Schools and parents want a solar four-wheel rover kit that a child of eight or more can build with one small screwdriver, without soldering or wet glue. The finished rover should drive off over carpet, boards and dry playground, with its drive in plain view. It must run in sunshine or, indoors, on a single AA cell. The child should also be able to change its stance by hand, in at least three steps, and see how that alters its climbing. It needs no steering and carries no payload.

The buyer moulds plastic science kits on its own presses. Moving parts in a mould must earn their cost, and packing staff can do simple fixture work but no adjusting.

| Need | Target or limit |
|---|---|
| Output | 100,000 kits a year |
| Factory cost | at most 4 euros, unpacked |
| Size in the lowest stance | at most 245 × 125 × 105 mm |
| Mass with cell | at most 220 g |
| Cell | one IEC LR6 (AA), up to 14.5 × 50.5 mm |
| Drive rating | 1.5 V, 0.3 W |
| Running time on one cell, level floor | 8 h |
| Speed on the cell, level floor | 0.07 to 0.12 m/s |
| Slope, on the cell and in full sun | 20 degrees |
| Obstacle | 50 mm high, including a square step |
| Clearance under frame and drive | at least 15 mm in every stance |
| Abuse | a hand leaning on top with 50 N; wheels held fast with the drive on |
| Standards | EN 71-1, EN IEC 62115 |

## Design

**What the sun can pull**

At the 220 g limit the rover weighs 2.2 N. On a 20 degree slope that is 0.74 N along the board. With 57 mm wheels it asks for 0.021 N m at the axles, and about 0.005 more for rolling. Carpet drags more, and driving off on it is to be tested.

A 50 mm square panel has about 45 × 45 mm of live area. Full sun puts 2 W on it, and at 15 % that gives 0.3 W, bought as 1 V and 300 mA. A small 130-size motor takes 0.07 A free and about 1 A at its 2.3 mN m stall, so 0.3 A gives 0.57 mN m.

Two motors would need no drive between the axles, but they would spend 0.14 A of the 0.3 A on idling and add cost. I use one.

Driving one axle, with half the weight on it, needs a grip of 0.73 on the slope. Driving all four wheels needs tan 20° = 0.36. All four wheels pull.

**A ratio of 154 without a worm**

The motor runs at 5,400 rpm free, and 0.1 m/s on these wheels is 34 rpm. Stages of 36/10, 42/12, 42/12 and 35/10 give 154:1. If the four meshes pass 60 %, full sun gives 0.57 × 154 × 0.6 = 53 mN m, twice the slope's demand. A worm passing 40 % would leave 35 mN m, too close to the 26 needed.

The motor lies lengthwise and its pinion drives a crown gear. Set across, its 36.7 mm overall length plus walls would widen its housing from 23 to 39 mm and crowd the leads beside it. The other gears share two shafts 13.5 mm apart. The last pair is module 0.6 instead of 0.5, which also fits those centres: (10 + 35) × 0.6 / 2 = 13.5.

On the cell, without the fuse's resistance, the output would stall at 2.3 × 154 × 0.6 = 0.2 N m, and I size the drive for that. It puts 19 N on the last teeth. Over 4.5 mm of face, with a form factor of 0.35, it is about 20 MPa, which acetal takes.

**An arch that hinges on its own drive shaft**

The gearbox turns a cross shaft in the middle. One chain runs forward on the right, another rearward on the left, each over 82.8 mm. A rubber belt would have to load the shafts at all times with more than the 21 N stall pull, and the plain bearings would pay for it in friction. The chain needs none, and the child can see it work. The black gearbox hides the gears, though: its shells must be clear unless the buyer is content to show the chains alone.

The stance changes by swinging the front and rear frames. If they hinged 10 mm away from the cross shaft, a 30 degree swing could change the chain centres by 5 mm, and I would need tensioners. Both frames therefore hinge on the cross shaft itself and the centres stay fixed. Each 31-link loop has 1.2 mm of slack, 0.04 mm from each joint.

A portal straddles the gearbox, stands on the hinge hubs, and carries an arc with three holes for each frame, 15 degrees apart. A smooth 3 mm steel pin goes through arc and frame by hand and clicks into three nibs. Screws here would put a tool between the child and the experiment. The settings lift the cross shaft to 43, 64 or 82 mm.

With 50 N on top, each frame sees 25 N at its axle, 81.5 mm out. The pin, at 33.5 mm, takes 61 N: 8.6 MPa in shear, and 10 MPa mean bearing on the 2 mm of ABS that its full diameter meets. The pins also hold up the arc, so sizing each side of the portal for half the hand is on the safe side: 25 N × 20 mm = 500 N mm, and a bare 8 × 4 mm section would stand at 23 MPa.

**Wheels that fit the mass**

A wheel whose axle clears a 50 mm step must be over 100 mm across. Wheel, tyre and key weigh about 9 g at 57 mm. Scaled by area that is 28 g, and four of them take the rover past 260 g. I have drawn 57 mm wheels, which miss the square step, and leave that choice open for the buyer. Only wheels well over 100 mm would cure it, and with the axles 163 mm apart they would also break the length and height limits. Two smaller wheels on the cross shaft carry the belly over an edge.

The axles are 3 mm hexagon bar, so wheels and sprockets slide on and are driven without pins. Pressed keys hold the wheels. They bottom on the axle's end and leave 0.6 mm of play each side, so no child can pinch a bearing. At 12.5 N a wheel, 19 mm beyond the bearing, the bar sees about 110 MPa at its weakest section, the 2.8 mm groove in its middle.

**Tools and materials at 100,000 a year**

This volume pays for injection moulds. ABS makes the frames, wheels and cases; acetal makes the gears and the 62 links, which snap and rub. Each frame's tool has three slides, which earn their cost by putting rails, bearing seats, deck and lug in one piece. The corner wheel's staggered tyre tabs let its mould open straight.

Eight brass eyelets serve as bearings. Ball bearings would cut friction but not fit the cost aim. The hexagon's corners run directly in the brass, so the bores will wear. Their life is to be tested; if it is too short, the shafts need round journals. Motor, panel, switch, fuse, countershaft pin, contacts, eyelets and screws are bought.

**Nine leads and no solder at the table**

A three-position switch connects the motor to the panel, to nothing, or to the cell. It never joins panel and cell, so the sun cannot charge a primary cell. Holder, panel, switch and motor come with leads. The child twists the ends together and covers four joints with silicone tubes. These are tied under the front frame's left rail, which has no chain beside it. The panel's leads hang in a loop that follows hinge and tilt.

A wrongly twisted joint could short the cell and heat the leads enough to burn. A sleeved, resettable chip fuse therefore joins the plus contact to its lead, in the corner beside the cell. It carries 0.35 A, where the slope takes 0.2 A, and trips at 0.75 A. Its resistance is 0.3 to 1.2 Ω. Even at 1.2 Ω a short on a fresh cell draws about 1 A and trips it, and the output still stalls at 0.11 N m, four times the slope's demand. Wheels held fast draw 0.56 to 0.83 A, more than the fuse is sure to carry, so it may trip then too and stop the rover until the switch is turned off. A tripped fuse stays hot beside the holder's ABS, so a lasting short and a lasting stall are to be tested.

**Building it, and getting back in**

The factory presses in the eyelets, motor pinion and shaft sleeve and fits the cell contacts, the plus one with its fuse soldered on. The child lays the cross shaft and the motor in the left shell, then stacks the gears, since the crown gear covers the motor's pinion, and closes the box with three screws. The front frame, with the switch screwed on, goes on the gearbox, then the hinge cheeks and rear frame, the arc with its pins, the panel seat and the portal. Axles, sprockets, chains and wheels follow, then holder, panel and wiring. The cell unclips by hand. The gearbox opens with the same screwdriver, once the parts around it are off.

**Verdicts**

| Target | Verdict |
|---|---|
| 100,000 a year | To be tested in production; 6.2 million links need a many-cavity tool |
| Cost | Not costed; one motor, eyelets and no circuit board serve it, but the whole kit must be priced against the 4 euros before release |
| Size | Met: 220 × 110 mm, and 93 mm high with the panel fully tilted |
| Mass | Met by estimate: 188 g |
| AA cell | Met: the holder is 14.8 mm wide inside for a 14.5 mm cell, and a 50.5 mm one leaves the spring 3.3 mm, where its coils close to about 2 mm |
| 1.5 V, 0.3 W | Met by the motor's own rating: 2.3 mN m × 565 rad/s / 4 = 0.32 W. On the cell, through the fuse, it gives at most 0.16 to 0.26 W |
| 8 h | Met by calculation: about 0.09 A × 8 h = 0.7 Ah, from a cell of some 2 Ah |
| Speed | Met: 0.09 to 0.10 m/s, depending on the fuse's resistance |
| 20 degrees | Met by calculation on the cell, with at least 0.11 N m, and in direct sun, with 0.053, against 0.026 needed; sun at 45 degrees is estimated to give 0.025 N m, which falls just short at 220 g and is to be tested. If such sun counts as full, the panel must grow |
| 50 mm obstacle | Missed for a square step: with even axle loads the tyres need a grip of 1 to climb the face. Rounded obstacles to be tested |
| Clearance | Not shown: 16.9 mm under the sprockets at the axles, but about 15.7 mm under a new chain of nominal size with all its slack in the lower run. Tolerance and wear add slack at 31 joints; how much of it uses up the 0.7 mm has to be worked out, and a worn chain is to be tested. A middle wheel refitted off centre comes down to 13 mm, but it is there to touch obstacles |
| Three stances by hand | Met as drawn: three holes for each frame, 15 degrees apart; the force that moves a pin past its nibs is to be tested |
| One screwdriver, no solder or wet glue | Solder and glue: met, with twisted leads and a foam pad. Screwdriver: all screws are cross-recessed, but one driver size for the 2.3, 2.5 and 3 mm ones has to be agreed with their supplier; the hand force that presses keys and middle wheels home is to be tested |
| 50 N hand | To be tested; the sections worked above hold, but the panel and its pivot, which meet the hand first, have yet to be worked out |
| Wheels held | To be tested; a chain bar sees about 43 MPa |
| Standards | Missed while a finger can reach the places where the chains run on; all else to be tested |

The chains have no guard or tensioner. A stalled motor alone would draw about 1 A and leave the switch, rated at 1 A, no margin. With at least 0.3 Ω of fuse beside the motor's 1.5 Ω it draws at most 0.83 A, and the leads are good for 1.4 A.

Even through the fuse a chain can pull 18 N and hurt a finger drawn onto a sprocket, so a clear cover must close each place where a chain runs on, and still leave 15 mm below. A finger can reach in from either side of a chain. On the inner side, at the cross shaft, only 0.9 mm is left for a cover once the shaft's play is taken off, and under a slack chain only 0.7 mm. It has to be worked out how far outward the chains must move, and how a cover on each swinging frame clears a slack chain.

The covers are not in the model that follows, and no kit should be sold before they are. The square step also waits for your answer: would you take a longer, taller rover of well over 260 g to climb it, or keep these wheels?

design.py (build123d, millimetres) builds the pieces and their assembly, and ends with product, the parts list, where each made piece names the folder of its shop programs. Its other words: bodies: what moves as one, the first standing still; joins: how the copies of a body hold; joints: a tree, each at 0 in the pose drawn; after: joints that move first; holds_by: the pair that keeps a setting, or hand, or load; lifted: off the floor for this move; stops: copies that meet at the end of a range; couples: gears, screws, belts and cables; rolls: how it runs on the floor; springs: their two ends; cables: drawn only; order: each copy with the way it comes from, and how far; show: about six seconds of the product at work; set: formed after fitting; comes_out: pulls right out; along: threaded on before the wire is fixed; in_place: wound, tied or threaded where it sits; yearly: how many are made in a year; spec: the ratings, loads, sizes and flows of such a product; drives: what moves each axis. Part 1 of 3:

FILE: design.py
"""Solar climbing vehicle: one motor, a 154:1 gearbox and two link chains drive four wheels on an arched chassis."""
from collections import namedtuple
from functools import cache
from math import acos, asin, atan2, cos, degrees, pi, radians, sin, sqrt, tan

from build123d import *


DRAFT = 1  # on the tall moulded walls
LEAN = tan(radians(DRAFT / 2))  # the least draft, in bores and on ribs
HEX = 3  # bright hexagon bar EN 10278, across flats
BITE, RIB_PLAY, CRUSH_R = 0.2, 0.04, 0.4  # the blunted corners of a pressed hub, and a lug's nibs, grip by twice the moulding's tolerance
HEX_SLIP, HEX_SEAT, HEX_BITE, HEX_LAND = HEX + 0.1, HEX + RIB_PLAY, 2 * HEX / sqrt(3) - BITE, 2.5
PILOT, CLEAR = 2.4, 3.2  # holes for the 3 mm tapping screws
MOUTH = 0.3  # lead-in of bores and pins

# Chain and sprockets
LINK_PITCH, RUN_LINKS, SPROCKET_TEETH = 7.2, 11, 8
LOOP = 2 * RUN_LINKS + SPROCKET_TEETH + 1
CHAIN_Y, CHAIN_TURN = 33, 4
LINK_H, LINK_PLATE, LINK_INSIDE, LINK_PLAY, LINK_STUB = 4.2, 0.9, 4.6, 0.1, 0.4
BAR_D, BARREL_D, BARREL_BORE, BARREL_SLOT = 1.6, 3.5, 1.8, 1.3  # the slot snaps over the bar
LINK_L = LINK_PITCH - 0.06  # barrel to bar; with the joint's play a pulled link spans 0.04 over the pitch
SPROCKET_R = LINK_PITCH / 2 / sin(pi / SPROCKET_TEETH)
SPROCKET_TIP, SPROCKET_W, SPROCKET_WEB, SPROCKET_HUB = 11.6, 4.2, 1.8, 7.5

# Chassis. A frame is drawn about its axle: x runs toward the hinge, z is square to its deck.
CENTRES = 82.8  # axle to cross shaft; a loop of 31 links has 1.2 mm of slack
CHAIN_SLOPE = 10.3
HINGE_Z = -18
HINGE_X = sqrt(CENTRES**2 - HINGE_Z**2)
FRAME_SLOPE = CHAIN_SLOPE + degrees(asin(-HINGE_Z / CENTRES))
TOP, BOTTOM, NOSE, TAIL = 5.5, -5.5, -12, 81
RAIL_IN, RAIL_OUT, DECK, BRIDGE = 24.7, 26.7, 2, 3
TROUGH_X, TROUGH_WALL, TROUGH_RIB_Y = -9.5, 1.8, 11.5
RAMP_FOOT, RAMP_HEAD, BRIDGE_END = 5, 15.8, 35
AXLE_BOSS_D, AXLE_BOSS_Y, AXLE_FACE_Y = 7.4, 22.3, 26.5
POST_X, POST_Y, POST_D, POST_TOP, POST_TIP = 75.5, 18, 6.2, 11, 1.8
WELL_X, WELL_Y, WELL_WALL, WELL_FLOOR, WELL_UNDER = 70, 14.2, 1.6, 3.3, 1.5
WELL = [(WELL_X, WELL_Y), (TAIL - 2.6, WELL_Y), (TAIL - 2.6, 19.5), (TAIL - 1.7, 22), (TAIL - 1.7, RAIL_IN - 0.3), (WELL_X, RAIL_IN - 0.3)]
DECK_RIB_X, DECK_RIB_T, DECK_RIB_H, DECK_RIB_LOW = 66.9, 1.6, 5, 1.6  # takes the lug's load across to the rails; it is low over the gearbox
TAIL_RIB_X, TAIL_RIB_H, SPAR_RIB_X, SPAR_RIB_Y = 78.2, 3.8, 46, 10  # further ribs round the rear frame's lug
PEG_X, PEG_D, PEG_L = (-4.5, 3.3), 1.6, 1.1  # before and behind each post of the rear frame; they keep the cheeks' bearings in line
PEG_HOLE, PEG_HOLE_L = PEG_D + 0.1, PEG_L + 0.1
TAIL_NOTCH = [(TAIL - 1.2, -19), (TAIL + 5, -RAIL_IN - 2), (TAIL + 5, RAIL_IN + 2), (TAIL - 1.2, 19)]
MARKS, MARK_D, MARK_DEPTH = [(29.5, 10.5), (35, 16.5)], 1.5, 1.2
STOP_Y, STOP_T, STOP_H = (20.3, 23.5), 1.4, 2.2
REAR_STUDS = [((18.8, 22.8, -4, -0.5), 7), ((17.3, 23.3, 6, 8.4), 2.4)]  # x and y of each foot, and its height
NECK_END, BAY_FROM, BAY_TO, BAY_Y = 29, 34.5, 38, 11  # window behind the switch
FRONT_WINDOW = [(3.6, -12.5, 2), (7, -12.5, 2), (12.4, -6.4, 1), (12.4, 6.4, 1), (7, 12.5, 2), (3.6, 12.5, 2)]
BRIDGE_WINDOW = [(5.4, RAIL_IN), (5.4, 21.6, 1), (15.8, 12.6, 1), (26.8, 12.6, 2), (32.6, 20, 2), (32.6, RAIL_IN, 2.5)]
SIDE_WINDOW = [(53.2, RAIL_IN), (53.2, 12.2, 1), (65.8, 16.2, 1.5), (65.8, RAIL_IN, 1)]
ARM_WINDOW = [(51.5, -5), (65.8, -9, 1), (65.8, 9, 1), (51.5, 5)]
WIRE_COMB = [(22, BOTTOM + 1), (26, -9.4), (30.8, -9.4), (32.8, -5.8), (33.8, -9.2), (35.8, -9.4), (37.8, -5.8), (38.6, -9.2), (40.4, -9.4), (45.5, BOTTOM + 1)]

# Portal, arc and panel, about the hinge
ARC_R, ARC_IN, ARC_OUT, ARC_FLANGE, ARC_W, ARC_WEB, ARC_RING, ARC_RIB, ARC_END = 33.5, 29.6, 37.8, 1.3, 6, 2, 6.4, 1.1, 69
EAR_ANGLE, SETTING_STEP, SETTINGS = 18.5, 15, 3
LOCK_ANGLE = EAR_ANGLE + SETTING_STEP
LUG_X = HINGE_X - ARC_R * sin(radians(LOCK_ANGLE - FRAME_SLOPE))
LUG_Z = HINGE_Z + ARC_R * cos(radians(LOCK_ANGLE - FRAME_SLOPE))
LUG_R, LUG_T, LUG_FROM, LUG_TO, BUTTRESS_Y = 4.5, 3.3, 69.5, 80, 14
LEG_W, LEG_IN, LEG_OUT, BEAM_UNDER, BEAM_TOP, FOOT_R = 7.6, 24, 26.5, 24.2, 28, 4.5
KNEE_IN, KNEE_OUT, LEG_EDGE = 2.5, 2, 0.7
EAR_R, EAR_T, WEB_TOP, GUSSET_T, GUSSET_FOOT = 4.2, 2.4, BEAM_TOP + 2.4, 2.4, 23
EAR_SPIGOT_D, EAR_SPIGOT_L, EAR_BOSS_D, EAR_BOSS_L = 5.2, ARC_W - 0.2, 6, 4.4  # spigots through the arc take the portal's screws
RIVET_D, RIVET_L, RIVET_POINT, RIVET_HEAD, RIVET_HEAD_H, RIVET_EDGE = 3, 14.5, (0.4, 0.8), 5.5, 1.1, 0.5  # pushed through arc and lug by hand, it sets a frame's angle
RIVET_HOLE, RIVET_GROOVE, RIVET_GROOVE_D, NIB_L = RIVET_D + 0.1, (8.4, 9.5), 2.7, 0.5  # three nibs in the lug click into its groove
TILT_Z, TILT_PIN, TILT_EAR_R, TILT_EAR_T, TOWER_T = 34.8, 3.4, 3.2, 1.5, 2.8  # friction pivot of the panel
TILT_EYE, TILT_EAR_Y = TILT_PIN + 0.2, 5.5
TOWER_Y, TOWER_R = TILT_EAR_Y + TILT_EAR_T + 0.2, 2.8
SEAT_L, SEAT_W, SEAT_UNDER, SEAT_T = 36, 30, 4.2, 1.6
TONGUE_L, TONGUE_Y, TONGUE_T, TONGUE_GAP, NIB_R, NIB_PRESS = 14.5, (8.2, 12), 1.4, 1, 0.8, 0.4  # bent by a lasting strain of 0.4 %
PAD_L, PAD_W, PAD_T, PAD_R = 30, 13, 1, 1.5  # between the tongues
PANEL, PANEL_T, PANEL_EDGE, PANEL_RIM, PANEL_STRIPS, PANEL_TILT, PANEL_SHIFT = 50, 2, 1.2, 2.5, 4, 3, -1.5
CHEEK_IN, CHEEK_OUT, CHEEK_END, CHEEK_HUB, CHEEK_RELIEF = 21.2, 23.8, LEG_OUT + 0.1, 6, 2.4
EYELET_BORE, EYELET_D, EYELET_L, EYELET_FLANGE, EYELET_T = 3.55, 4, 3.5, 5.5, 0.3  # plain bearings of the shafts
EYELET_SEAT, SPOT_FACE = EYELET_D + RIB_PLAY, EYELET_FLANGE + 0.7
EYELET_BITE = 0.07  # light, to spare the thin hubs: each flange is shut in by its neighbour on the shaft
MOUNT_X, MOUNT_Z = POST_X - HINGE_X, WELL_UNDER - HINGE_Z  # a post's foot, from the cross shaft
MOUNT_FROM, MOUNT_TO, MOUNT_T, MOUNT_L, MOUNT_RIB, MOUNT_RIB_H = MOUNT_X - 6.5, MOUNT_X + 5, 2, 6, 1.3, 3.5

# Wheels
WHEEL_Y, RIM_R, RIM_IN, RIM_W, DISC_T, TYRE_R, TYRE_CORD = 49, 24.5, 22.8, 6, 1.6, 28.5, 4.2
TYRE_STRETCH, TYRE_FOOT = 1.05, 0.75  # the flat bore of a tyre is stretched 5 % by its rim
SPOKES, SPOKE_W, WINDOW_IN, WINDOW_OUT, SPOKE_HOLE_R = 6, 6.2, 12, 21.3, 20.3
TAB_R, TAB_T, OUTER_TAB, INNER_TAB, RIB_T, RIB_H = 25.7, 1.1, 13, 35, 1.5, 4
HUB_D, HUB_L, KEY_SPIGOT, KEY_DEPTH = 9.2, 8, 6.6, 3
KEY_SOCKET, KEY_SOCKET_L = KEY_SPIGOT + 0.1, KEY_DEPTH + 0.2
KEY_R, KEY_T, KEY_WALL_IN, KEY_WALL_OUT, KEY_WALL_H = 6.8, 2, 4.4, 5.7, 3.6
KEY_H, KEY_FIN, KEY_FIN_R, KEY_WALL_ARC = 6, 1.4, 8, 224
KEY_NOTCH = [(-1.5, 7.5), (-6.3, 3.4), (-5, 0), (-9, 0), (-9, 7.5)]
GUARD_FROM, GUARD_TO, GUARD_H = 28, 82, 0.8
MID_Y, MID_R, MID_LIP, MID_FACE, MID_W, MID_TYRE_R, MID_CORD, MID_TYRE_Z = 51.5, 15, 16.1, 13.8, 6.6, 18.4, 3.6, -3.8
CRANK_HOLES = [(5, 0), (-5, 0), (11.6, 0), (-11.6, 0), (0, 8.2), (0, -8.2)]
MID_SOCKET_TURN, MID_GROOVE = 7.5, 3.4
SHAFT_L, SHAFT_CHAMFER, SPACER_D = 100, 0.4, 6.5
SHAFT_RING_W, SHAFT_RING_D = 0.6, 2.8
SHAFT_RING_END = 1.6  # the hub's corners spring back into a ring near each end
# Hub keys and middle wheels are pressed on until they bottom on the shaft's end. What lies between them slides on the hexagon, so no press can pinch a bearing.
SHAFT_PLAY = 0.6  # on each side of a frame
HUB_FROM, HUB_TO = AXLE_FACE_Y + EYELET_T + SHAFT_PLAY, WHEEL_Y - HUB_L
KEY_FLOOR, MID_FLOOR = SHAFT_L / 2 - WHEEL_Y, MID_Y - SHAFT_L / 2

# Gear train; the _Y numbers place each gear's faces along its shaft
Teeth = namedtuple("Teeth", "module count shift root tip")  # long teeth, to stay in mesh at moulding tolerances
MOTOR_GEAR, SMALL_GEAR, BIG_GEAR = Teeth(0.5, 10, 0.3, 2.04, 3.1), Teeth(0.5, 12, 0.5, 2.54, 3.7), Teeth(0.5, 42, -0.5, 9.56, 10.85)
LAST_PINION, LAST_WHEEL = Teeth(0.6, 10, 0.35, 2.46, 3.76), Teeth(0.6, 35, -0.35, 9.54, 10.89)  # coarser, for the stall torque
PRESSURE, BACKLASH, CROWN_TEETH = 20, 0.06, 36
GEAR_CENTRES = BIG_GEAR.module * (SMALL_GEAR.count + BIG_GEAR.count) / 2
CROWN_STAGE, STAGE, LAST_STAGE = CROWN_TEETH / MOTOR_GEAR.count, BIG_GEAR.count / SMALL_GEAR.count, LAST_WHEEL.count / LAST_PINION.count
COUNTER_Z = 7  # countershaft and motor lie above the cross shaft, close under the deck
COUNTER_X = -sqrt(GEAR_CENTRES**2 - COUNTER_Z**2)
MOTOR_Y, MOTOR_FACE, MOTOR_L, MOTOR_D, MOTOR_FLATS = -3.5, -24, 25, 20.1, 15.1
MOTOR_SHAFT, MOTOR_SHAFT_L, MOTOR_NOSE, MOTOR_TAIL = 2, 9.4, (6.15, 1.7), (10, 2.3)  # 130-size shaft and end bosses
MOTOR_TAG_AT, MOTOR_TAG_Y, MOTOR_TAG_L = MOTOR_L - 2, 4, 2.5  # on the end cap's upper flat
PINION_FROM, PINION_L, PINION_GRIP, PINION_FLAT = 2.2, 7, 0.02, 0.7  # the shaft's flat drives the pinion, and the flat's end stops it
CROWN_IN, CROWN_OUT, CROWN_TIP, CROWN_ROOT, CROWN_HUB_D = 8.7, 9.9, 2.2, 3.3, 4.8
CROWN_HUB_Y, CROWN_BACK_Y, CROWN_END_Y, CROWN_BOSS_L = -4.6, 1, 4.25, 0.3
THRUST_PLAY, END_PLAY = 0.05, 0.2  # the pinion pushes the crown toward the right shell, so the play is on the left
IDLER_Y, SECOND_Y, FINAL_Y = (1.5, 3.7, 6.9), (4.3, 6.6, 11.6), (7.1, 11.6)
WEB_IN, WEB_OUT, WEB_SUNK, FINAL_SUNK = 4.2, 8.2, 0.6, 1
GATE_R, GATE_D = (WEB_IN + WEB_OUT) / 2, 1.2  # each wheel is gated on its sunk web, clear of the faces that run
COUNTER_D, COUNTER_L, GEAR_SPACER_L, SLEEVE_D, SLEEVE_WALL, RUNNING = 3, 28, 6.5, 4.1, 0.35, 0.14
GEAR_SPACER_BORE, FINAL_HUB_R = COUNTER_D + 0.2, 3.8
SLEEVE_Y, BUSH_Y, BUSH_D, LOOSE_BORE = (1.4, FINAL_Y[0]), (-11.7, 1.4), 5.4, 3.7

# Gearbox shells, about the cross shaft
BOX_Y, BOX_R, BOX_WALL, BOX_BOSS_Y, BOX_CORNER, BOX_RIDGE = 15, 12.5, 1.2, 12.15, (-26.4, -11.3), (12.5, 11.5, 2.5)
BOX_SCREWS = [(3.2, 15.3), (10, -12), (-22, -7)]
BOX_FLOOR, BOX_WELL_D, BOX_TOWER_R, BOX_BOSS_R = 3, 6.2, 4.4, 2.7  # the screws' heads lie in wells of the right shell
BULKHEAD, MOTOR_PLAY, MOTOR_WINDOW = MOTOR_FACE + 1.1, 0.2, (-37, -30.5, -0.5, 9)
SKID_X, SKID_Z = -41, -4.4  # before this point the housing's underside slopes up as a skid
BOX_PANEL, BOX_PANEL_H = (-25.6, -17.5, SKID_Z, 8), 0.7
BOX_DOWEL, DOWEL_D, DOWEL_L = (-24.4, -9.3), 1.6, 2.5

# Cell holder, switch and wiring
HOLDER_X, HOLDER_L, HOLDER_W, HOLDER_H, HOLDER_FLOOR = 44.5, 57.6, 17.2, 15.4, 1.5
HOLDER_WALL, HOLDER_END, HOLDER_SIDE_H, CLIP_L, CLIP_H = 1.2, 1.6, 9.2, 17, 14
BARB, BARB_L, BARB_Z = 1.2, 8, 12.6
CELL_D, CELL_L = 14.3, 50.3  # IEC LR6 (AA)
CELL_Z = HOLDER_FLOOR + CELL_D / 2
TERMINAL_D, TERMINAL_HEAD, TERMINAL_T, TERMINAL_TAG, TERMINAL_RECESS, TERMINAL_RECESS_D = 3, 7, 0.3, 7.3, 0.6, 7.6
LEAD_HOLE, LEAD_HOLE_D, FLOOR_HOLE = (5.4, 3.2), 2.4, (4.5, 22)
SPRING_WIRE, SPRING_D, SPRING_COILS, SPRING_FREE = 0.4, 4.8, 4, 8
SPRING_L = HOLDER_L - 2 * HOLDER_END - 2 * TERMINAL_T - CELL_L
FUSE_R, FUSE_T, FUSE_W, FUSE_L, FUSE_TAIL = 8, 1.1, 2.2, 8, 0.25  # in the holder's lower corner, at FUSE_R from the cell's axis
SWITCH_X, SWITCH_W, SWITCH_L, SWITCH_EARS, SWITCH_BODY, SWITCH_PLATE, SWITCH_THROW = 20.8, 5.8, 19.5, 15, 10, 0.5, 2.3
SWITCH_BOSS_D, SWITCH_BOSS_L, SWITCH_PILOT = 4, 8, 1.8
HOLDER_BOSS_D, HOLDER_BOSS_L, HOLDER_PILOT = 5.4, 5.2, 2
HOLDER_SCREW_L = 8
SWITCH_DEPTH, SWITCH_PIN_Y, SWITCH_PIN_L = 5, 3.2, 3
TIE_X, TIE_W, TIE_T, TUBE_X, TUBE_D, TUBE_WALL, TUBE_L = 55.2, 2.5, 1, 53, 3.4, 0.5, 20  # on the left rail, which has no chain beside it
TUBE_SQUEEZE = 0.2  # the tie presses into the soft tubes
TUBES = [(-RAIL_OUT - TUBE_SQUEEZE + (i + 0.5) * TUBE_D, BOTTOM - (k + 0.5) * TUBE_D) for k in (0, 1) for i in (0, 1)]

AXLE_Z = TYRE_R
AXLE_X = CENTRES * cos(radians(CHAIN_SLOPE))
SHAFT_Z = AXLE_Z + CENTRES * sin(radians(CHAIN_SLOPE))
UP = (Align.CENTER, Align.CENTER, Align.MIN)


def polar(r, angle):
    return r * cos(radians(angle)), r * sin(radians(angle))


EARS = [polar(ARC_R, 90 - way * EAR_ANGLE) for way in (1, -1)]


def level(z, way=1):
    """A sketch plane at height z that faces up or down; facing down, its y is reversed."""
    return Plane((0, 0, z), x_dir=(1, 0, 0), z_dir=(0, 0, way))


def outline(plane, points):
    """A closed outline on a plane. A third number rounds that corner."""
    with BuildSketch(plane) as sketch:
        turn = sum(a[0] * b[1] - b[0] * a[1] for a, b in zip(points, points[1:] + points[:1]))
        Polygon(*[p[:2] for p in (points if turn > 0 else points[::-1])], align=None)
        for x, y, *radius in points:
            if radius:
                fillet(sketch.vertices().sort_by_distance((x, y, 0))[0], radius[0])
    return sketch.sketch


def oblong(plane, x0, x1, y0, y1):
    return outline(plane, [(x0, y0), (x1, y0), (x1, y1), (x0, y1)])


def disc(plane, d, at=(0, 0)):
    with BuildSketch(plane) as sketch:
        with Locations(at):
            Circle(d / 2)
    return sketch.sketch


def hexagon(plane, flats, at=(0, 0), turn=0):
    with BuildSketch(plane) as sketch:
        with Locations(at):
            RegularPolygon(flats / 2, 6, major_radius=False, rotation=turn)
    return sketch.sketch


def sector(plane, inner, outer, start, end):
    with BuildSketch(plane) as sketch:
        with BuildLine():
            ThreePointArc(polar(outer, start), polar(outer, (start + end) / 2), polar(outer, end))
            Line(polar(outer, end), polar(inner, end))
            ThreePointArc(polar(inner, end), polar(inner, (start + end) / 2), polar(inner, start))
            Line(polar(inner, start), polar(outer, start))
        make_face()
    return sketch.sketch


def sided(points, side):
    return [(x, side * y, *rest) for x, y, *rest in points]


def mouth(plane, d, at=(0, 0)):
    """A 45 degree cone that starts with diameter d on a plane and narrows along its normal."""
    with BuildPart() as cone:
        with Locations(plane), Locations(at):
            Cone(d / 2, d / 2 - 0.8, 0.8, align=UP)
    return cone.part


def lead_in(z, way, d, at=(0, 0)):
    """Cuts a 45 degree mouth of diameter d into the face at z; way points into the material."""
    add(mouth(level(z, way), d, (at[0], way * at[1])), mode=Mode.SUBTRACT)


def cored_hole(z, way, d, depth, at, mode=Mode.SUBTRACT):
    """A drafted hole of mean diameter d in the face at z; way points into the material."""
    with Locations(level(z, way)), Locations((at[0], way * at[1])):
        Cone((d + depth * LEAN) / 2, (d - depth * LEAN) / 2, depth, align=UP, mode=mode)


def ribbed_seat(plane, d, bite, ribs=6, play=RIB_PLAY, at=(0, 0)):
    """The section of a close bore with crush ribs, for a round part of diameter d."""
    with BuildSketch(plane) as sketch:
        with Locations(at):
            Circle((d + play) / 2)
            with PolarLocations((d - bite) / 2 + CRUSH_R, ribs, start_angle=90):
                Circle(CRUSH_R, mode=Mode.SUBTRACT)
    return sketch.sketch


def hex_seat(plane, at=(0, 0), turn=0):
    """The section of a press fit for a hexagon shaft: its flats carry the torque, its corners bite into the blunted corners of the bore."""
    with BuildSketch(plane) as sketch:
        with Locations(at):
            RegularPolygon(HEX_SEAT / 2, 6, major_radius=False, rotation=turn)
            Circle(HEX_BITE / 2, mode=Mode.INTERSECT)
    return sketch.sketch


def hex_bore(flats, land, end, at=(0, 0), turn=0):
    """The drafted way from the straight land of a hexagonal bore to its end."""
    wide = flats + 2 * abs(end - land) * LEAN
    return loft([hexagon(level(land), flats, at, turn), hexagon(level(end), wide, at, turn)], ruled=True, mode=Mode.PRIVATE)


def side_plane(y, way):
    """A sketch plane at y that faces along way; its x is the piece's x times -way, its y is the piece's z."""
    return Plane((0, y, 0), x_dir=(-way, 0, 0), z_dir=(0, way, 0))


# ---------------------------------------------------------------- frames


@cache
def frame_room(lug_side, switch):
    """The open underside of a frame, with the windows that run up from it."""
    under, height = level(BOTTOM), TOP - BOTTOM
    with BuildPart() as room:
        extrude(oblong(under, NOSE - 5, TAIL + 5, -RAIL_IN, RAIL_IN), height, taper=DRAFT)
        vault = [(RAMP_FOOT + 0.8, BOTTOM), (RAMP_HEAD - 0.6, TOP - BRIDGE), (BRIDGE_END, TOP - BRIDGE), (BRIDGE_END + 1, TOP - DECK), (TAIL + 5, TOP - DECK), (TAIL + 5, BOTTOM)]
        extrude(outline(Plane.XZ, vault), RAIL_OUT, both=True, mode=Mode.INTERSECT)
        for side in (1, -1):  # floors of the wells round the posts
            extrude(oblong(level(WELL_UNDER), WELL_X - WELL_WALL, TAIL + 6, side * (WELL_Y - WELL_WALL), side * RAIL_OUT), TOP - DECK - WELL_UNDER, mode=Mode.SUBTRACT)
        with BuildPart(mode=Mode.SUBTRACT):
            extrude(oblong(level(TOP - DECK, -1), DECK_RIB_X, DECK_RIB_X + DECK_RIB_T, -RAIL_OUT, RAIL_OUT), DECK_RIB_H, taper=DRAFT)
            if switch:
                extrude(oblong(level(TOP - DECK - DECK_RIB_LOW, -1), DECK_RIB_X - 1, TAIL, -BOX_Y - 0.4, BOX_Y + 0.4), DECK_RIB_H, taper=-DRAFT, mode=Mode.SUBTRACT)
        front = SWITCH_X - SWITCH_W / 2 - 0.3 if switch else SWITCH_X + SWITCH_W / 2 + 0.6
        neck = SWITCH_BODY / 2 + 0.3
        bay = [(front, neck), (NECK_END, neck), (BAY_FROM, BAY_Y), (BAY_TO, BAY_Y)]
        nose = [(NOSE - 5, -RAIL_IN), (TROUGH_X, -RAIL_IN), (TROUGH_X, RAIL_IN), (NOSE - 5, RAIL_IN)]
        for points in (FRONT_WINDOW, ARM_WINDOW, sided(bay, -1) + bay[::-1], nose, TAIL_NOTCH):
            extrude(outline(under, points), height, taper=DRAFT)
        for points in (BRIDGE_WINDOW, SIDE_WINDOW):
            mirror(extrude(outline(under, points), height, taper=DRAFT), Plane.XZ)
        extrude(oblong(under, LUG_FROM + 1.6, LUG_TO - 1.8, lug_side * (ARC_W / 2 + LUG_T + 0.3), lug_side * (BUTTRESS_Y - WELL_WALL)), LUG_Z - BOTTOM, taper=DRAFT)
        for side in (1, -1):  # slots under the axle bosses
            extrude(oblong(under, -AXLE_BOSS_D / 2 - 0.4, AXLE_BOSS_D / 2 + 0.4, side * (AXLE_BOSS_Y - 2.3), side * RAIL_IN), -BOTTOM, taper=DRAFT)
        extrude(outline(Plane.XZ, [(NOSE - 1, BOTTOM), (TROUGH_X + 2, BOTTOM), (NOSE - 1, BOTTOM + 5.5)]), RAIL_OUT + 1, both=True)
    return room.part


@cache
def frame_lug(side):
    """The upright that is pinned to the arc, with its hollow buttress."""
    inner, height = ARC_W / 2 - 0.04, LUG_Z + LUG_R - TOP
    with BuildPart() as lug:
        extrude(oblong(level(TOP), LUG_FROM - 1, LUG_TO + 1, side * inner, side * (inner + LUG_T)), height + 1, taper=DRAFT / 2)
        extrude(outline(Plane.YZ.offset(LUG_FROM - 1), [(side * (inner + 1), TOP), (side * BUTTRESS_Y, TOP), (side * (inner + 1), TOP + 9)]), LUG_TO - LUG_FROM + 2)
        with BuildSketch(Plane.XZ):
            with BuildLine():
                left, right = (LUG_X - LUG_R, LUG_Z), (LUG_X + LUG_R, LUG_Z)
                Polyline(left, (LUG_FROM, TOP), (LUG_TO, TOP), right)
                ThreePointArc(right, (LUG_X, LUG_Z + LUG_R), left)
            make_face()
        extrude(amount=BUTTRESS_Y, both=True, mode=Mode.INTERSECT)
    return lug.part


def lug_hole(side):
    """The rivet's hole in a lug: a lead-in toward the arc, and three nibs at the other end."""
    face, at = side_plane(side * ARC_W / 2, side), (-side * LUG_X, LUG_Z)
    nibs = LUG_T - 0.1 - NIB_L
    with BuildPart() as hole:
        extrude(disc(face.offset(-1), RIVET_HOLE, at), 1 + nibs)
        add(mouth(face.offset(-0.1), RIVET_HOLE + 2 * MOUTH + 0.2, at))
        extrude(ribbed_seat(face.offset(nibs), RIVET_D, BITE, 3, RIVET_HOLE - RIVET_D, at), NIB_L + 0.2)
    return hole.part


@cache
def frame_shell(lug_side, switch):
    """What the two frames share: rails, trough, bridge, deck, posts and lug."""
    floor, wall = BOTTOM + TROUGH_WALL, TROUGH_X + TROUGH_WALL
    with BuildPart() as frame:
        extrude(oblong(level(BOTTOM), NOSE, TAIL, -RAIL_OUT, RAIL_OUT), TOP - BOTTOM, taper=DRAFT)
        chamfer(frame.faces().sort_by(Axis.Z)[-1].edges().filter_by(Axis.X), 0.3)
        with BuildPart(mode=Mode.SUBTRACT):  # trough round the axle, and the ramp up to the bridge
            extrude(oblong(level(TOP, -1), NOSE - 2, RAMP_HEAD + 2, 0.2 - RAIL_IN, RAIL_IN - 0.2), TOP - floor, taper=DRAFT)
            trough = [(NOSE - 2, TOP), (NOSE - 2, TOP - 2), (TROUGH_X, TOP - 2), (wall - 0.4, TOP - 0.8), (wall, TOP - 0.8), (wall + 0.5, floor, 3.5), (RAMP_FOOT, floor), (RAMP_HEAD, TOP)]
            extrude(outline(Plane.XZ, trough), RAIL_OUT, both=True, mode=Mode.INTERSECT)
        for y in (-TROUGH_RIB_Y, 0, TROUGH_RIB_Y):
            with BuildPart():
                extrude(oblong(level(floor - 0.5), wall - 1, 2, y - 0.6, y + 0.6), 7, taper=DRAFT)
                extrude(outline(Plane.XZ, [(wall - 0.5, floor - 0.5), (1.5, floor - 0.5), (wall - 0.5, 2.2)]), RAIL_OUT, both=True, mode=Mode.INTERSECT)
        add(frame_lug(lug_side))
        add(frame_room(lug_side, switch), mode=Mode.SUBTRACT)
        for side in (1, -1):
            extrude(disc(side_plane(side * AXLE_BOSS_Y, side), AXLE_BOSS_D), RAIL_IN + 0.5 - AXLE_BOSS_Y)
            extrude(disc(side_plane(side * AXLE_FACE_Y, side), SPOT_FACE), 1, mode=Mode.SUBTRACT)
            extrude(ribbed_seat(side_plane(side * (AXLE_BOSS_Y - 1), side), EYELET_D, EYELET_BITE), 7, mode=Mode.SUBTRACT)
            add(mouth(side_plane(side * AXLE_FACE_Y, -side), EYELET_D + 2 * MOUTH), mode=Mode.SUBTRACT)
            extrude(outline(level(WELL_FLOOR), sided(WELL, side)), TOP - WELL_FLOOR, mode=Mode.SUBTRACT)
            with Locations((POST_X, side * POST_Y, WELL_FLOOR)):
                Cone(POST_D / 2, POST_D / 2 - 0.15, POST_TOP - WELL_FLOOR - POST_TIP, align=UP)
                with Locations((0, 0, POST_TOP - WELL_FLOOR - POST_TIP)):
                    Cone(POST_D / 2 - 0.15, 1.1, POST_TIP, align=UP)
            cored_hole(WELL_UNDER, 1, PILOT, 7, (POST_X, side * POST_Y))
            for at in sided(MARKS, side):
                extrude(disc(level(TOP, -1), MARK_D, at), MARK_DEPTH, mode=Mode.SUBTRACT)
            stop = HOLDER_X - HOLDER_W / 2 - 0.15  # tabs that keep the cell holder square
            extrude(oblong(level(TOP), stop - STOP_T, stop, side * STOP_Y[0], side * STOP_Y[1]), STOP_H, taper=DRAFT)
        add(lug_hole(lug_side), mode=Mode.SUBTRACT)
    return frame.part


def make_front_frame():
    with BuildPart() as frame:
        add(frame_shell(-1, True))
        for side in (1, -1):  # bosses of the switch screws
            at = (SWITCH_X, side * SWITCH_EARS / 2)
            with Locations(level(TOP - BRIDGE, -1)), Locations(at):
                Cone(SWITCH_BOSS_D / 2 + 0.2, SWITCH_BOSS_D / 2, SWITCH_BOSS_L, align=UP)
                with Locations((0, 0, SWITCH_BOSS_L)):
                    Cone(SWITCH_BOSS_D / 2, 1.1, 1, align=UP)
        for side in (1, -1):
            cored_hole(TOP, -1, SWITCH_PILOT, BRIDGE + SWITCH_BOSS_L - 1, (SWITCH_X, side * SWITCH_EARS / 2))
        extrude(disc(level(TOP - DECK, -1), HOLDER_BOSS_D, (HOLDER_X, 0)), HOLDER_BOSS_L, taper=DRAFT)  # boss of the holder's screw
        cored_hole(TOP - DECK - HOLDER_BOSS_L, 1, HOLDER_PILOT, DECK + HOLDER_BOSS_L, (HOLDER_X, 0))
        with BuildPart():  # notched comb under the left rail
            extrude(oblong(level(BOTTOM, -1), WIRE_COMB[0][0] - 2, WIRE_COMB[-1][0] + 2, RAIL_IN + 0.1, RAIL_OUT - 0.1), 4.5, taper=DRAFT)
            extrude(outline(Plane.XZ, WIRE_COMB), RAIL_OUT, mode=Mode.INTERSECT)
    return frame.part


def make_rear_frame():
    with BuildPart() as frame:
        add(frame_shell(1, False))
        for foot, height in REAR_STUDS:
            extrude(oblong(level(TOP), *foot), height, taper=DRAFT)
        under = level(TOP - DECK, -1)
        extrude(oblong(under, TAIL_RIB_X, TAIL_RIB_X + DECK_RIB_T - 0.2, -WELL_Y, WELL_Y), TAIL_RIB_H, taper=DRAFT)
        with BuildPart():
            for side in (1, -1):
                extrude(oblong(under, SPAR_RIB_X, DECK_RIB_X + 1, side * SPAR_RIB_Y, side * (SPAR_RIB_Y + DECK_RIB_T - 0.2)), DECK_RIB_H, taper=DRAFT)
            slope = [(SPAR_RIB_X, TOP - DECK), (DECK_RIB_X + 1, TOP - DECK), (DECK_RIB_X + 1, TOP - DECK - DECK_RIB_H + 0.3), (DECK_RIB_X - 4, TOP - DECK - DECK_RIB_H + 0.3), (SPAR_RIB_X, TOP - DECK - 0.6)]
            extrude(outline(Plane.XZ, slope), RAIL_IN, both=True, mode=Mode.INTERSECT)
        for x in PEG_X:
            for side in (1, -1):
                peg = extrude(disc(level(WELL_UNDER, -1), PEG_D, (POST_X + x, side * POST_Y)), PEG_L)
                chamfer(peg.edges().group_by(Axis.Z)[0], MOUTH)
    return frame.part


def mount_flange(z, way, up):
    """A ribbed flange that stands on the face at z and lies flat under a frame's well. Its heel and toe bear there, so one screw holds the hinge's moment."""
    root, under = level(z, way), MOUNT_Z - MOUNT_T
    with BuildPart() as flange:
        extrude(oblong(root, MOUNT_FROM, MOUNT_TO, way * up * under, way * up * MOUNT_Z), MOUNT_L, taper=DRAFT / 2)
        for x in (MOUNT_FROM + 0.1, MOUNT_TO - 0.1 - MOUNT_RIB):
            with BuildPart():
                extrude(oblong(root, x, x + MOUNT_RIB, way * up * (under - MOUNT_RIB_H - 1), way * up * (under + 1)), MOUNT_L, taper=DRAFT / 2)
                slope = [(under + 0.5, 0), (under - MOUNT_RIB_H, 0), (under - 0.6, MOUNT_L - 0.3), (under + 0.5, MOUNT_L - 0.3)]
                extrude(outline(Plane.YZ, [(up * y, z + way * h) for y, h in slope]), BOX_R, both=True, mode=Mode.INTERSECT)
    return flange.part


def hinge_cheek(side):
    """Carries the rear frame on the cross shaft. Drawn about the shaft, z outward; y is the frame's z times -side."""
    x, foot = MOUNT_X, MOUNT_Z  # under the frame
    waist = foot - MOUNT_T - MOUNT_RIB_H - 0.5
    with BuildPart() as cheek:
        with BuildSketch(level(CHEEK_IN)):
            Circle(FOOT_R)
            add(outline(Plane.XY, sided([(FOOT_R, 0), (MOUNT_TO, foot), (MOUNT_FROM, foot), (MOUNT_FROM, waist), (-FOOT_R, 0)], -side)))
        extrude(amount=CHEEK_OUT - CHEEK_IN, taper=DRAFT)
        add(mount_flange(CHEEK_IN, -1, -side))
        with Locations(level(CHEEK_OUT)):
            Cone(CHEEK_HUB / 2, CHEEK_HUB / 2 - 0.03, CHEEK_END - CHEEK_OUT, align=UP)
        chamfer(cheek.edges().group_by(Axis.Z)[-1], 0.3)
        extrude(ribbed_seat(level(CHEEK_IN), EYELET_D, EYELET_BITE), CHEEK_END - CHEEK_IN, mode=Mode.SUBTRACT)
        cored_hole(CHEEK_IN, 1, EYELET_D + 0.1, CHEEK_RELIEF, (0, 0))
        lead_in(CHEEK_END, -1, EYELET_D + 2 * MOUTH)
        extrude(disc(Plane.XZ.offset(side * (foot - MOUNT_T - 1)), CLEAR, (x, POST_Y)), side * (MOUNT_T + 2), mode=Mode.SUBTRACT)
        for peg in PEG_X:
            extrude(disc(Plane.XZ.offset(side * (foot - PEG_HOLE_L)), PEG_HOLE, (x + peg, POST_Y)), side * MOUNT_T, mode=Mode.SUBTRACT)
    return cheek.part


def make_left_cheek():
    return hinge_cheek(1)


def make_right_cheek():
    return hinge_cheek(-1)


# ---------------------------------------------------------------- portal and panel


def make_arc():
    """The curved arms, with three settings for each frame. Drawn about the hinge, y up."""
    settings = [polar(ARC_R, 90 + way * (LOCK_ANGLE + k * SETTING_STEP)) for way in (1, -1) for k in range(SETTINGS)]
    last = EAR_ANGLE + SETTINGS * SETTING_STEP
    with BuildPart() as arc:
        extrude(sector(Plane.XY, ARC_IN, ARC_OUT - 0.5, 90 - last, 90 + last), ARC_WEB / 2, both=True)
        extrude(sector(Plane.XY, ARC_OUT - ARC_FLANGE, ARC_OUT, 90 - ARC_END, 90 + ARC_END), ARC_W / 2, both=True)
        for way in (1, -1):  # a rib joins the rings of each arm
            span = sorted((90 + way * LOCK_ANGLE, 90 + way * last))
            extrude(sector(Plane.XY, ARC_R - ARC_RIB / 2, ARC_R + ARC_RIB / 2, *span), ARC_W / 2 - 0.3, both=True)
        for places, ring, hole in ((settings, ARC_RING, RIVET_HOLE), (EARS, 2 * EAR_R, EAR_SPIGOT_D + 0.1)):
            with Locations(*places):
                Cylinder(ring / 2, ARC_W)
                Cylinder(hole / 2, ARC_W, mode=Mode.SUBTRACT)
            for at in places:
                for way in (1, -1):
                    lead_in(-way * ARC_W / 2, way, hole + 2 * MOUTH, at)
    return arc.part


def portal_room():
    """The opening of the portal, between the leg and the beam's leaning underside."""
    lean = (LEG_IN - ARC_W / 2) * LEAN
    with BuildPart() as room:
        extrude(outline(Plane.YZ, [(-ARC_R, -1), (BEAM_UNDER, -1), (BEAM_UNDER, ARC_W / 2 + EAR_T), (BEAM_UNDER - lean, LEG_IN, KNEE_IN), (-ARC_R, LEG_IN)]), ARC_R, both=True)
    return room.part


@cache
def portal_half():
    """Leg, half beam and two ears. Drawn about the hinge, y up and z outward."""
    face, tower = ARC_W / 2, TOWER_Y
    ear_x, ear_y = EARS[0]
    with BuildPart() as half:
        extrude(oblong(level(face), -LEG_W / 2 - 0.2, LEG_W / 2 + 0.2, 0, BEAM_TOP + 0.2), LEG_OUT - face, taper=DRAFT / 2)
        fillet(half.faces().sort_by(Axis.Z)[-1].edges().sort_by(Axis.Y)[-1], KNEE_OUT)
        rim = [e for e in half.edges() if e.center().Z > face + 1 and e.center().Y > 1 and abs(e.center().X) > 1]
        fillet(rim, LEG_EDGE)
        add(portal_room(), mode=Mode.SUBTRACT)
        extrude(disc(level(LEG_IN), 2 * FOOT_R), LEG_OUT - LEG_IN)
        extrude(disc(level(LEG_IN), CHEEK_HUB + 0.2), LEG_OUT - LEG_IN, mode=Mode.SUBTRACT)
        lead_in(LEG_IN, 1, CHEEK_HUB + 0.2 + 2 * MOUTH)
        extrude(oblong(level(face, -1), -LEG_W / 2 - 0.2, LEG_W / 2 + 0.2, -BEAM_UNDER, -BEAM_TOP - 0.2), face, taper=DRAFT)
        with BuildSketch(level(face)):
            for way in (1, -1):
                with Locations((way * ear_x, ear_y)):
                    Circle(EAR_R)
                add(outline(Plane.XY, [(0, BEAM_UNDER), (way * (LEG_W / 2 + 1.5), BEAM_UNDER), (way * (ear_x + 1), ear_y - 3), (way * (ear_x - 2.5), ear_y + 2.5), (way * 3.5, WEB_TOP), (0, WEB_TOP)]))
        extrude(amount=EAR_T)
        with BuildSketch(level(tower)):  # tower of the panel's pivot
            with Locations((0, TILT_Z)):
                Circle(TOWER_R)
            add(oblong(Plane.XY, 0.2 - TOWER_R, TOWER_R - 0.2, BEAM_TOP - 1, TILT_Z))
        extrude(amount=TOWER_T)
        extrude(oblong(level(face), 0.2 - TOWER_R, TOWER_R - 0.2, BEAM_TOP - 1, WEB_TOP), tower - face)
        stub = extrude(disc(level(tower, -1), TILT_PIN, (0, -TILT_Z)), tower - TILT_EAR_Y + 0.4)
        chamfer(stub.edges().group_by(Axis.Z)[0], MOUTH)
        with BuildPart():  # gusset
            extrude(oblong(level(tower + 1), -GUSSET_T / 2 - 0.1, GUSSET_T / 2 + 0.1, BEAM_TOP - 2, TILT_Z + 2), GUSSET_FOOT, taper=DRAFT / 2)
            extrude(outline(Plane.YZ, [(BEAM_TOP - 1, tower + 1), (TILT_Z + 1, tower + 1), (BEAM_TOP + 1.6, 16, 14), (BEAM_TOP - 0.3, GUSSET_FOOT + 1), (BEAM_TOP - 1, GUSSET_FOOT + 1)]), GUSSET_T, both=True, mode=Mode.INTERSECT)
        extrude(oblong(Plane.XY, -2.4, 2.4, BEAM_UNDER + 1.1, BEAM_TOP - 0.8), 6.5, taper=DRAFT / 2, mode=Mode.SUBTRACT)  # cores out the beam's root
    return half.part


def make_left_portal_half():
    """Its spigots pass through the arc and take the two screws."""
    face = ARC_W / 2
    with BuildPart() as half:
        add(portal_half())
        with Locations(level(face, -1)), Locations(*sided(EARS, -1)):
            Cone(EAR_SPIGOT_D / 2, EAR_SPIGOT_D / 2 - EAR_SPIGOT_L * LEAN, EAR_SPIGOT_L, align=UP)
        chamfer(half.edges().group_by(Axis.Z)[0], MOUTH)
        for at in EARS:
            cored_hole(face - EAR_SPIGOT_L, 1, PILOT, EAR_SPIGOT_L + EAR_T, at)
    return half.part


def make_right_portal_half():
    """Its bosses carry the heads of the two screws."""
    face = ARC_W / 2
    with BuildPart() as half:
        add(portal_half())
        with Locations(level(face + EAR_T)), Locations(*EARS):
            Cone(EAR_BOSS_D / 2 + 0.1, EAR_BOSS_D / 2, EAR_BOSS_L, align=UP)
        for at in EARS:
            cored_hole(face + EAR_T + EAR_BOSS_L, -1, CLEAR, EAR_T + EAR_BOSS_L, at)
    return half.part


def make_rivet():
    """A smooth pin; the head stands on z = 0."""
    r, head, groove = RIVET_D / 2, RIVET_HEAD / 2, RIVET_GROOVE_D / 2
    near, far = RIVET_GROOVE
    with BuildPart() as rivet:
        shank = [(0, -RIVET_L), (r - RIVET_POINT[0], -RIVET_L), (r, RIVET_POINT[1] - RIVET_L), (r, -far - 0.1), (groove, 0.1 - far), (groove, -near - 0.1), (r, 0.1 - near), (r, 0)]
        revolve(outline(Plane.XZ, [*shank, (head, 0), (head, RIVET_HEAD_H, RIVET_EDGE), (0, RIVET_HEAD_H)]), Axis.Z)
    return rivet.part


def vee_eye(plane):
    """A loose round eye, with two flats below that touch the pin."""
    with BuildSketch(plane) as sketch:
        Circle(TILT_EYE / 2)
        with PolarLocations(TILT_PIN / 2, 2, start_angle=-135, angular_range=90, endpoint=True):
            Rectangle(1, TILT_EYE, align=(Align.MIN, Align.CENTER), mode=Mode.SUBTRACT)
    return sketch.sketch


def make_panel_seat():
    """Drawn about its pivot. Two spring tongues press on the portal's towers and pull the V of each eye up against its pin: that holds the tilt, without play."""
    inner = TILT_EAR_Y  # under the panel
    with BuildPart() as seat:
        with BuildSketch(level(SEAT_UNDER)):
            RectangleRounded(SEAT_L, SEAT_W, 2)
        extrude(amount=SEAT_T)
        for side in (1, -1):
            with BuildPart():
                extrude(oblong(level(SEAT_UNDER, -1), -6, 6, side * (inner - 0.05), side * (inner + TILT_EAR_T + 0.05)), SEAT_UNDER + TILT_EAR_R + 1, taper=DRAFT / 2)
                with BuildSketch(Plane.XZ):
                    with BuildLine():
                        Polyline((-TILT_EAR_R, 0), (-TILT_EAR_R - 0.3, SEAT_UNDER), (TILT_EAR_R + 0.3, SEAT_UNDER), (TILT_EAR_R, 0))
                        ThreePointArc((TILT_EAR_R, 0), (0, -TILT_EAR_R), (-TILT_EAR_R, 0))
                    make_face()
                    add(vee_eye(Plane.XY), mode=Mode.SUBTRACT)
                extrude(amount=SEAT_W, both=True, mode=Mode.INTERSECT)
            near, far = TONGUE_Y
            extrude(oblong(level(SEAT_UNDER), -TONGUE_L, NIB_R + TONGUE_GAP, side * (near - TONGUE_GAP), side * (far + TONGUE_GAP)), SEAT_T, mode=Mode.SUBTRACT)
            extrude(oblong(level(SEAT_UNDER), -TONGUE_L, NIB_R, side * near, side * far), TONGUE_T)
            with BuildPart():  # nib, with a ramp that the tower lifts as it goes in
                tip = TOWER_R - NIB_PRESS
                extrude(outline(Plane.XZ, [(-NIB_R, SEAT_UNDER), (0.1 - NIB_R, tip, 0.6), (NIB_R - 0.1, tip, 0.6), (NIB_R, SEAT_UNDER)]), SEAT_W, both=True)
                ramp = [(near, SEAT_UNDER), (near + 0.1, tip - 0.1), (TOWER_Y + TOWER_T - 0.4, tip - 0.1), (far, tip + 1), (far, SEAT_UNDER)]
                extrude(outline(Plane.YZ, [(side * y, z) for y, z in ramp]), SEAT_L, both=True, mode=Mode.INTERSECT)
    return seat.part


def make_pad():
    with BuildPart() as pad:
        with BuildSketch():
            RectangleRounded(PAD_L, PAD_W, PAD_R)
        extrude(amount=PAD_T)
    return pad.part


def make_panel():
    cells = PANEL - 2 * PANEL_RIM
    with BuildPart() as panel:
        Box(PANEL, PANEL, PANEL_EDGE, align=UP)
        extrude(oblong(level(PANEL_EDGE), -PANEL / 2, PANEL / 2, -PANEL / 2, PANEL / 2), PANEL_T - PANEL_EDGE, taper=70)
        with Locations((0, 0, PANEL_T)):
            with GridLocations(0, cells / PANEL_STRIPS, 1, PANEL_STRIPS - 1):
                Box(cells, 0.3, 0.3, mode=Mode.SUBTRACT)
            Box(1.3, cells, 0.4, mode=Mode.SUBTRACT)
    return panel.part


def make_bus_ribbon():
    with BuildPart() as ribbon:
        Box(1.3, PANEL - 2 * PANEL_RIM, 0.25, align=UP)
    return ribbon.part

# ---------------------------------------------------------------- wheels and shafts


def make_wheel():
    """The outer face is z = 0. Outer and inner tabs are staggered, so the rim needs no slides."""
    step = 360 / SPOKES
    with BuildPart() as wheel:
        section = [(0, 0), (RIM_R - 0.6, 0), (RIM_R - 0.1, -0.5), (RIM_R, -RIM_W), (RIM_IN + 0.1, -RIM_W), (RIM_IN, -DISC_T, 0.5), (HUB_D / 2, -DISC_T), (HUB_D / 2 - 0.15, -KEY_DEPTH - 1.4), (SPACER_D / 2 + 0.1, -KEY_DEPTH - 2.4), (SPACER_D / 2, -HUB_L), (0, -HUB_L)]
        revolve(outline(Plane.XZ, section), Axis.Z)
        with BuildSketch(level(0, -1)) as window:
            add(sector(Plane.XY, WINDOW_IN, WINDOW_OUT, 0, step))
            with PolarLocations(0, 2, angular_range=step, endpoint=True):
                Rectangle(2 * RIM_R, SPOKE_W, mode=Mode.SUBTRACT)
            fillet(window.vertices(), 0.9)
        opening = extrude(amount=DISC_T, taper=18, mode=Mode.PRIVATE)
        rib = extrude(oblong(level(-DISC_T, -1), SPACER_D / 2 - 0.3, RIM_IN + 0.6, -RIB_T / 2, RIB_T / 2), RIB_H, taper=DRAFT, mode=Mode.PRIVATE)
        with BuildPart(mode=Mode.PRIVATE) as tab:
            revolve(outline(Plane.XZ, [(RIM_R - 1, 0), (TAB_R, 0), (TAB_R, -TAB_T), (RIM_R + 0.1, -TAB_T), (RIM_R + 0.02, -RIM_W), (RIM_R - 1, -RIM_W)]), Axis.Z, OUTER_TAB)
        inner_tab = extrude(sector(level(-RIM_W), RIM_R - 1, TAB_R, (step - INNER_TAB) / 2, (step + INNER_TAB) / 2), TAB_T, mode=Mode.PRIVATE)
        with PolarLocations(0, SPOKES):
            add(opening, mode=Mode.SUBTRACT)
            add([rib, inner_tab])
            add(tab.part, rotation=(0, 0, -OUTER_TAB / 2))
        with PolarLocations(SPOKE_HOLE_R, SPOKES):
            Cylinder(0.65, 1.8, mode=Mode.SUBTRACT)
        for span in ((GUARD_FROM, GUARD_TO), (-GUARD_TO, -GUARD_FROM)):  # low guards beside the key
            extrude(sector(Plane.XY, KEY_R + 0.5, KEY_R + 1.6, *span), GUARD_H)
        extrude(disc(level(0, -1), KEY_SOCKET), KEY_SOCKET_L, mode=Mode.SUBTRACT)
        extrude(hexagon(level(0, -1), HEX_SLIP), HUB_L, mode=Mode.SUBTRACT)
        lead_in(-HUB_L, 1, HEX + 1)
    return wheel.part


def make_hub_key():
    """Pressed on the axle's end; the wheel's face is z = 0."""
    with BuildPart() as key:
        with BuildSketch():
            Circle(KEY_R)
            for side in (1, -1):
                add(outline(Plane.XY, sided(KEY_NOTCH, side)), mode=Mode.SUBTRACT)
        extrude(amount=KEY_T, taper=DRAFT)
        extrude(sector(level(KEY_T), KEY_WALL_IN, KEY_WALL_OUT, -KEY_WALL_ARC / 2, KEY_WALL_ARC / 2), KEY_WALL_H - KEY_T, taper=DRAFT)
        with BuildPart():
            extrude(oblong(Plane.XY, -4, KEY_FIN_R + 1, -KEY_FIN / 2, KEY_FIN / 2), KEY_H + 1, taper=DRAFT)
            extrude(outline(Plane.XZ, [(-2, 0), (KEY_FIN_R, 0), (KEY_FIN_R - 0.1, KEY_T + 0.8), (1, KEY_H), (-0.2, KEY_H)]), KEY_FIN, both=True, mode=Mode.INTERSECT)
        with Locations(level(0, -1)):
            Cone(KEY_SPIGOT / 2, KEY_SPIGOT / 2 - 0.03, KEY_DEPTH, align=UP)
        chamfer(key.edges().group_by(Axis.Z)[0], 0.3)
        extrude(hex_seat(level(KEY_FLOOR - HEX_LAND)), HEX_LAND, mode=Mode.SUBTRACT)
        add(hex_bore(HEX_SEAT, KEY_FLOOR - HEX_LAND, -KEY_DEPTH), mode=Mode.SUBTRACT)
        lead_in(-KEY_DEPTH, 1, HEX + 0.8)
    return key.part


def ring_tyre(rim, outer, cord):
    """A round tread on a flat foot. The bore is drawn as moulded, before the rim stretches it"""
    bore, middle = rim / TYRE_STRETCH, outer - cord / 2
    with BuildPart() as tyre:
        with BuildSketch(Plane.XZ):
            with BuildLine():
                near, far = [Vector(middle, 0) + Vector(polar(cord / 2, way * 100)) for way in (1, -1)]
                ThreePointArc(near, (outer, 0), far)
                Polyline(far, (bore, -TYRE_FOOT * cord / 2), (bore, TYRE_FOOT * cord / 2), near)
            make_face()
        revolve(axis=Axis.Z)
    return tyre.part


def make_tyre():
    return ring_tyre(RIM_R, TYRE_R, TYRE_CORD)


def make_middle_wheel():
    """The outer face is z = 0. Six sockets beside the middle one set it off centre as a crank; whichever is on the shaft keeps the sprocket in its place."""
    hub, inside, land = MID_Y - HUB_TO, MID_R - 1.3, -MID_FLOOR - HEX_LAND
    upper, lower = MID_TYRE_Z + MID_GROOVE / 2, MID_TYRE_Z - MID_GROOVE / 2
    with BuildPart() as wheel:
        section = [(0, 0), (MID_FACE, 0), (MID_LIP, -1.1, 0.6), (MID_LIP, upper), (MID_R, upper - 0.1, 0.6), (MID_R, lower + 0.1, 0.6), (MID_LIP, lower), (MID_LIP, -MID_W), (inside + 0.1, -MID_W), (inside, -DISC_T), (0, -DISC_T)]
        revolve(outline(Plane.XZ, section), Axis.Z)
        with Locations(level(-DISC_T, -1)):
            Cone(2.9, 2.7, hub - DISC_T, align=UP)
            with Locations(*CRANK_HOLES):
                Cone(2.8, 2.7, hub - DISC_T, align=UP)  # as long as the middle one
        for at in [(0, 0), *CRANK_HOLES]:
            with BuildPart(mode=Mode.SUBTRACT):  # the flats have draft down to the floor; the blunted corners that grip are straight
                extrude(disc(level(land), HEX_BITE, at), HEX_LAND)
                extrude(disc(level(-hub), 2 * HEX, at), hub + land)
                add(hex_bore(HEX_SEAT, -MID_FLOOR, -hub, at, MID_SOCKET_TURN), mode=Mode.INTERSECT)
            extrude(disc(level(-DISC_T - 1), 1.4 if at == (0, 0) else 2.3, at), DISC_T + 1, mode=Mode.SUBTRACT)
            lead_in(-hub, 1, HEX + 0.8, at)
        for plane in (Plane.XZ, Plane.YZ):
            extrude(outline(plane, [(-0.3, 0), (0, -0.3), (0.3, 0)]), MID_FACE - 0.5, both=True, mode=Mode.SUBTRACT)
    return wheel.part


def make_middle_tyre():
    return ring_tyre(MID_R, MID_TYRE_R, MID_CORD)


def make_hex_shaft():
    r, end = HEX / sqrt(3), SHAFT_L / 2
    with BuildPart() as shaft:
        extrude(hexagon(Plane.XY, HEX), end, both=True)
        revolve(outline(Plane.XZ, [(0, -end), (r - SHAFT_CHAMFER, -end), (r + 1, 1 + SHAFT_CHAMFER - end), (r + 1, end - 1 - SHAFT_CHAMFER), (r - SHAFT_CHAMFER, end), (0, end)]), Axis.Z, mode=Mode.INTERSECT)
        for z in (SHAFT_RING_END - end, 0, end - SHAFT_RING_END):
            revolve(oblong(Plane.XZ, SHAFT_RING_D / 2, r + 1, z - SHAFT_RING_W / 2, z + SHAFT_RING_W / 2), Axis.Z, mode=Mode.SUBTRACT)
    return shaft.part


def tube(outer, bore, length):
    with BuildPart() as part:
        Cylinder(outer / 2, length, align=UP)
        Cylinder(bore / 2, length, align=UP, mode=Mode.SUBTRACT)
    return part.part


def moulded_tube(outer, bore, length):
    """Outside and bore both narrow upward by the least draft."""
    lean = length * LEAN
    with BuildPart() as part:
        revolve(outline(Plane.XZ, [(bore / 2 + lean, 0), (outer / 2, 0), (outer / 2 - lean, length), (bore / 2, length)]), Axis.Z)
    return part.part


def make_axle_spacer():
    return moulded_tube(SPACER_D, LOOSE_BORE, HUB_TO - HUB_FROM)


def make_eyelet():
    """The flange stands on z = 0, the barrel points down."""
    with BuildPart() as eyelet:
        bore, barrel, flange, end = EYELET_BORE / 2, EYELET_D / 2, EYELET_FLANGE / 2, EYELET_T - EYELET_L
        revolve(outline(Plane.XZ, [(bore, end), (barrel - 0.1, end), (barrel, end + MOUTH), (barrel, 0), (flange, 0), (flange, EYELET_T), (bore, EYELET_T, 0.25)]), Axis.Z)
    return eyelet.part


# ---------------------------------------------------------------- chain drive


def make_sprocket():
    """The chain's middle plane is z = 0, and a seat for a barrel lies on +x."""
    step, seat = 360 / SPROCKET_TEETH, BARREL_D / 2 + 0.15
    with BuildPart() as sprocket:
        with BuildSketch() as teeth:
            with BuildLine():
                for k in range(SPROCKET_TEETH):
                    a, b = k * step, (k + 1) * step
                    flank = lambda at, turn: Vector(polar(SPROCKET_R, at)) + Vector(polar(seat, at + turn))
                    ThreePointArc(flank(a, -108), polar(SPROCKET_R - seat, a), flank(a, 108))
                    tip = polar(SPROCKET_TIP - 0.7, a + step / 2 - 5.6), polar(SPROCKET_TIP, a + step / 2), polar(SPROCKET_TIP - 0.7, a + step / 2 + 5.6)
                    Line(flank(a, 108), tip[0])
                    ThreePointArc(*tip)
                    Line(tip[2], flank(b, -108))
            make_face()
        extrude(amount=SPROCKET_W / 2, both=True)
        for way in (1, -1):
            extrude(disc(level(way * SPROCKET_WEB / 2, way), 2 * (SPROCKET_R - seat - 1.2)), SPROCKET_W, mode=Mode.SUBTRACT)
        extrude(hexagon(Plane.XY, SPROCKET_HUB), HUB_TO - CHAIN_Y, taper=DRAFT)
        extrude(disc(level(0, -1), SPACER_D), CHAIN_Y - HUB_FROM, taper=DRAFT)
        extrude(hexagon(Plane.XY, HEX_SLIP), HEX_LAND, both=True, mode=Mode.SUBTRACT)
        add([hex_bore(HEX_SLIP, HEX_LAND, HUB_TO - CHAIN_Y), hex_bore(HEX_SLIP, -HEX_LAND, HUB_FROM - CHAIN_Y)], mode=Mode.SUBTRACT)
        lead_in(HUB_FROM - CHAIN_Y, 1, HEX + 1)
    return sprocket.part


def make_link():
    """The slotted barrel is at the origin and snaps on the plain bar of the link before; the slot opens to +z."""
    inner, outer = LINK_INSIDE / 2, LINK_INSIDE / 2 + LINK_PLATE + LINK_PLAY
    step_from, step_to = LINK_H / 2 + 0.9, LINK_L - LINK_H / 2 - 0.9
    with BuildPart() as link:
        for side in (1, -1):
            plan = [(-LINK_H, inner), (step_to, inner), (step_to + 0.6, outer), (LINK_L + LINK_H, outer), (LINK_L + LINK_H, outer + LINK_PLATE), (step_from, outer + LINK_PLATE), (step_from - 0.6, inner + LINK_PLATE), (-LINK_H, inner + LINK_PLATE)]
            extrude(outline(Plane.XY, sided(plan, side)), LINK_H / 2, both=True)
        with BuildSketch(Plane.XZ):
            with Locations((LINK_L / 2, 0)):
                SlotCenterToCenter(LINK_L, LINK_H)
        extrude(amount=outer + LINK_PLATE, both=True, mode=Mode.INTERSECT)
        extrude(disc(Plane.XZ, BARREL_D), inner, both=True)
        extrude(disc(Plane.XZ, BAR_D, (LINK_L, 0)), outer + LINK_PLATE + LINK_STUB, both=True)
        with BuildSketch(Plane.XZ):
            Circle(BARREL_BORE / 2)
            add(outline(Plane.XY, [(-BARREL_SLOT / 2, 0), (BARREL_SLOT / 2, 0), (BARREL_SLOT / 2, 1), (BAR_D / 2 + 0.1, LINK_H / 2), (-BAR_D / 2 - 0.1, LINK_H / 2), (-BARREL_SLOT / 2, 1)]))
        extrude(amount=outer, both=True, mode=Mode.SUBTRACT)
    return link.part


# ---------------------------------------------------------------- gearbox, inside


def involute(angle):
    return tan(angle) - angle


def base_radius(teeth):
    return teeth.module * teeth.count / 2 * cos(radians(PRESSURE))


def half_tooth(teeth, r):
    """Half the angle that a tooth fills at radius r, in degrees."""
    alpha, pitch_d = radians(PRESSURE), teeth.module * teeth.count
    thick = teeth.module * (pi / 2 + 2 * teeth.shift * tan(alpha)) - BACKLASH
    return degrees(thick / pitch_d + involute(alpha) - involute(acos(min(base_radius(teeth) / r, 1))))
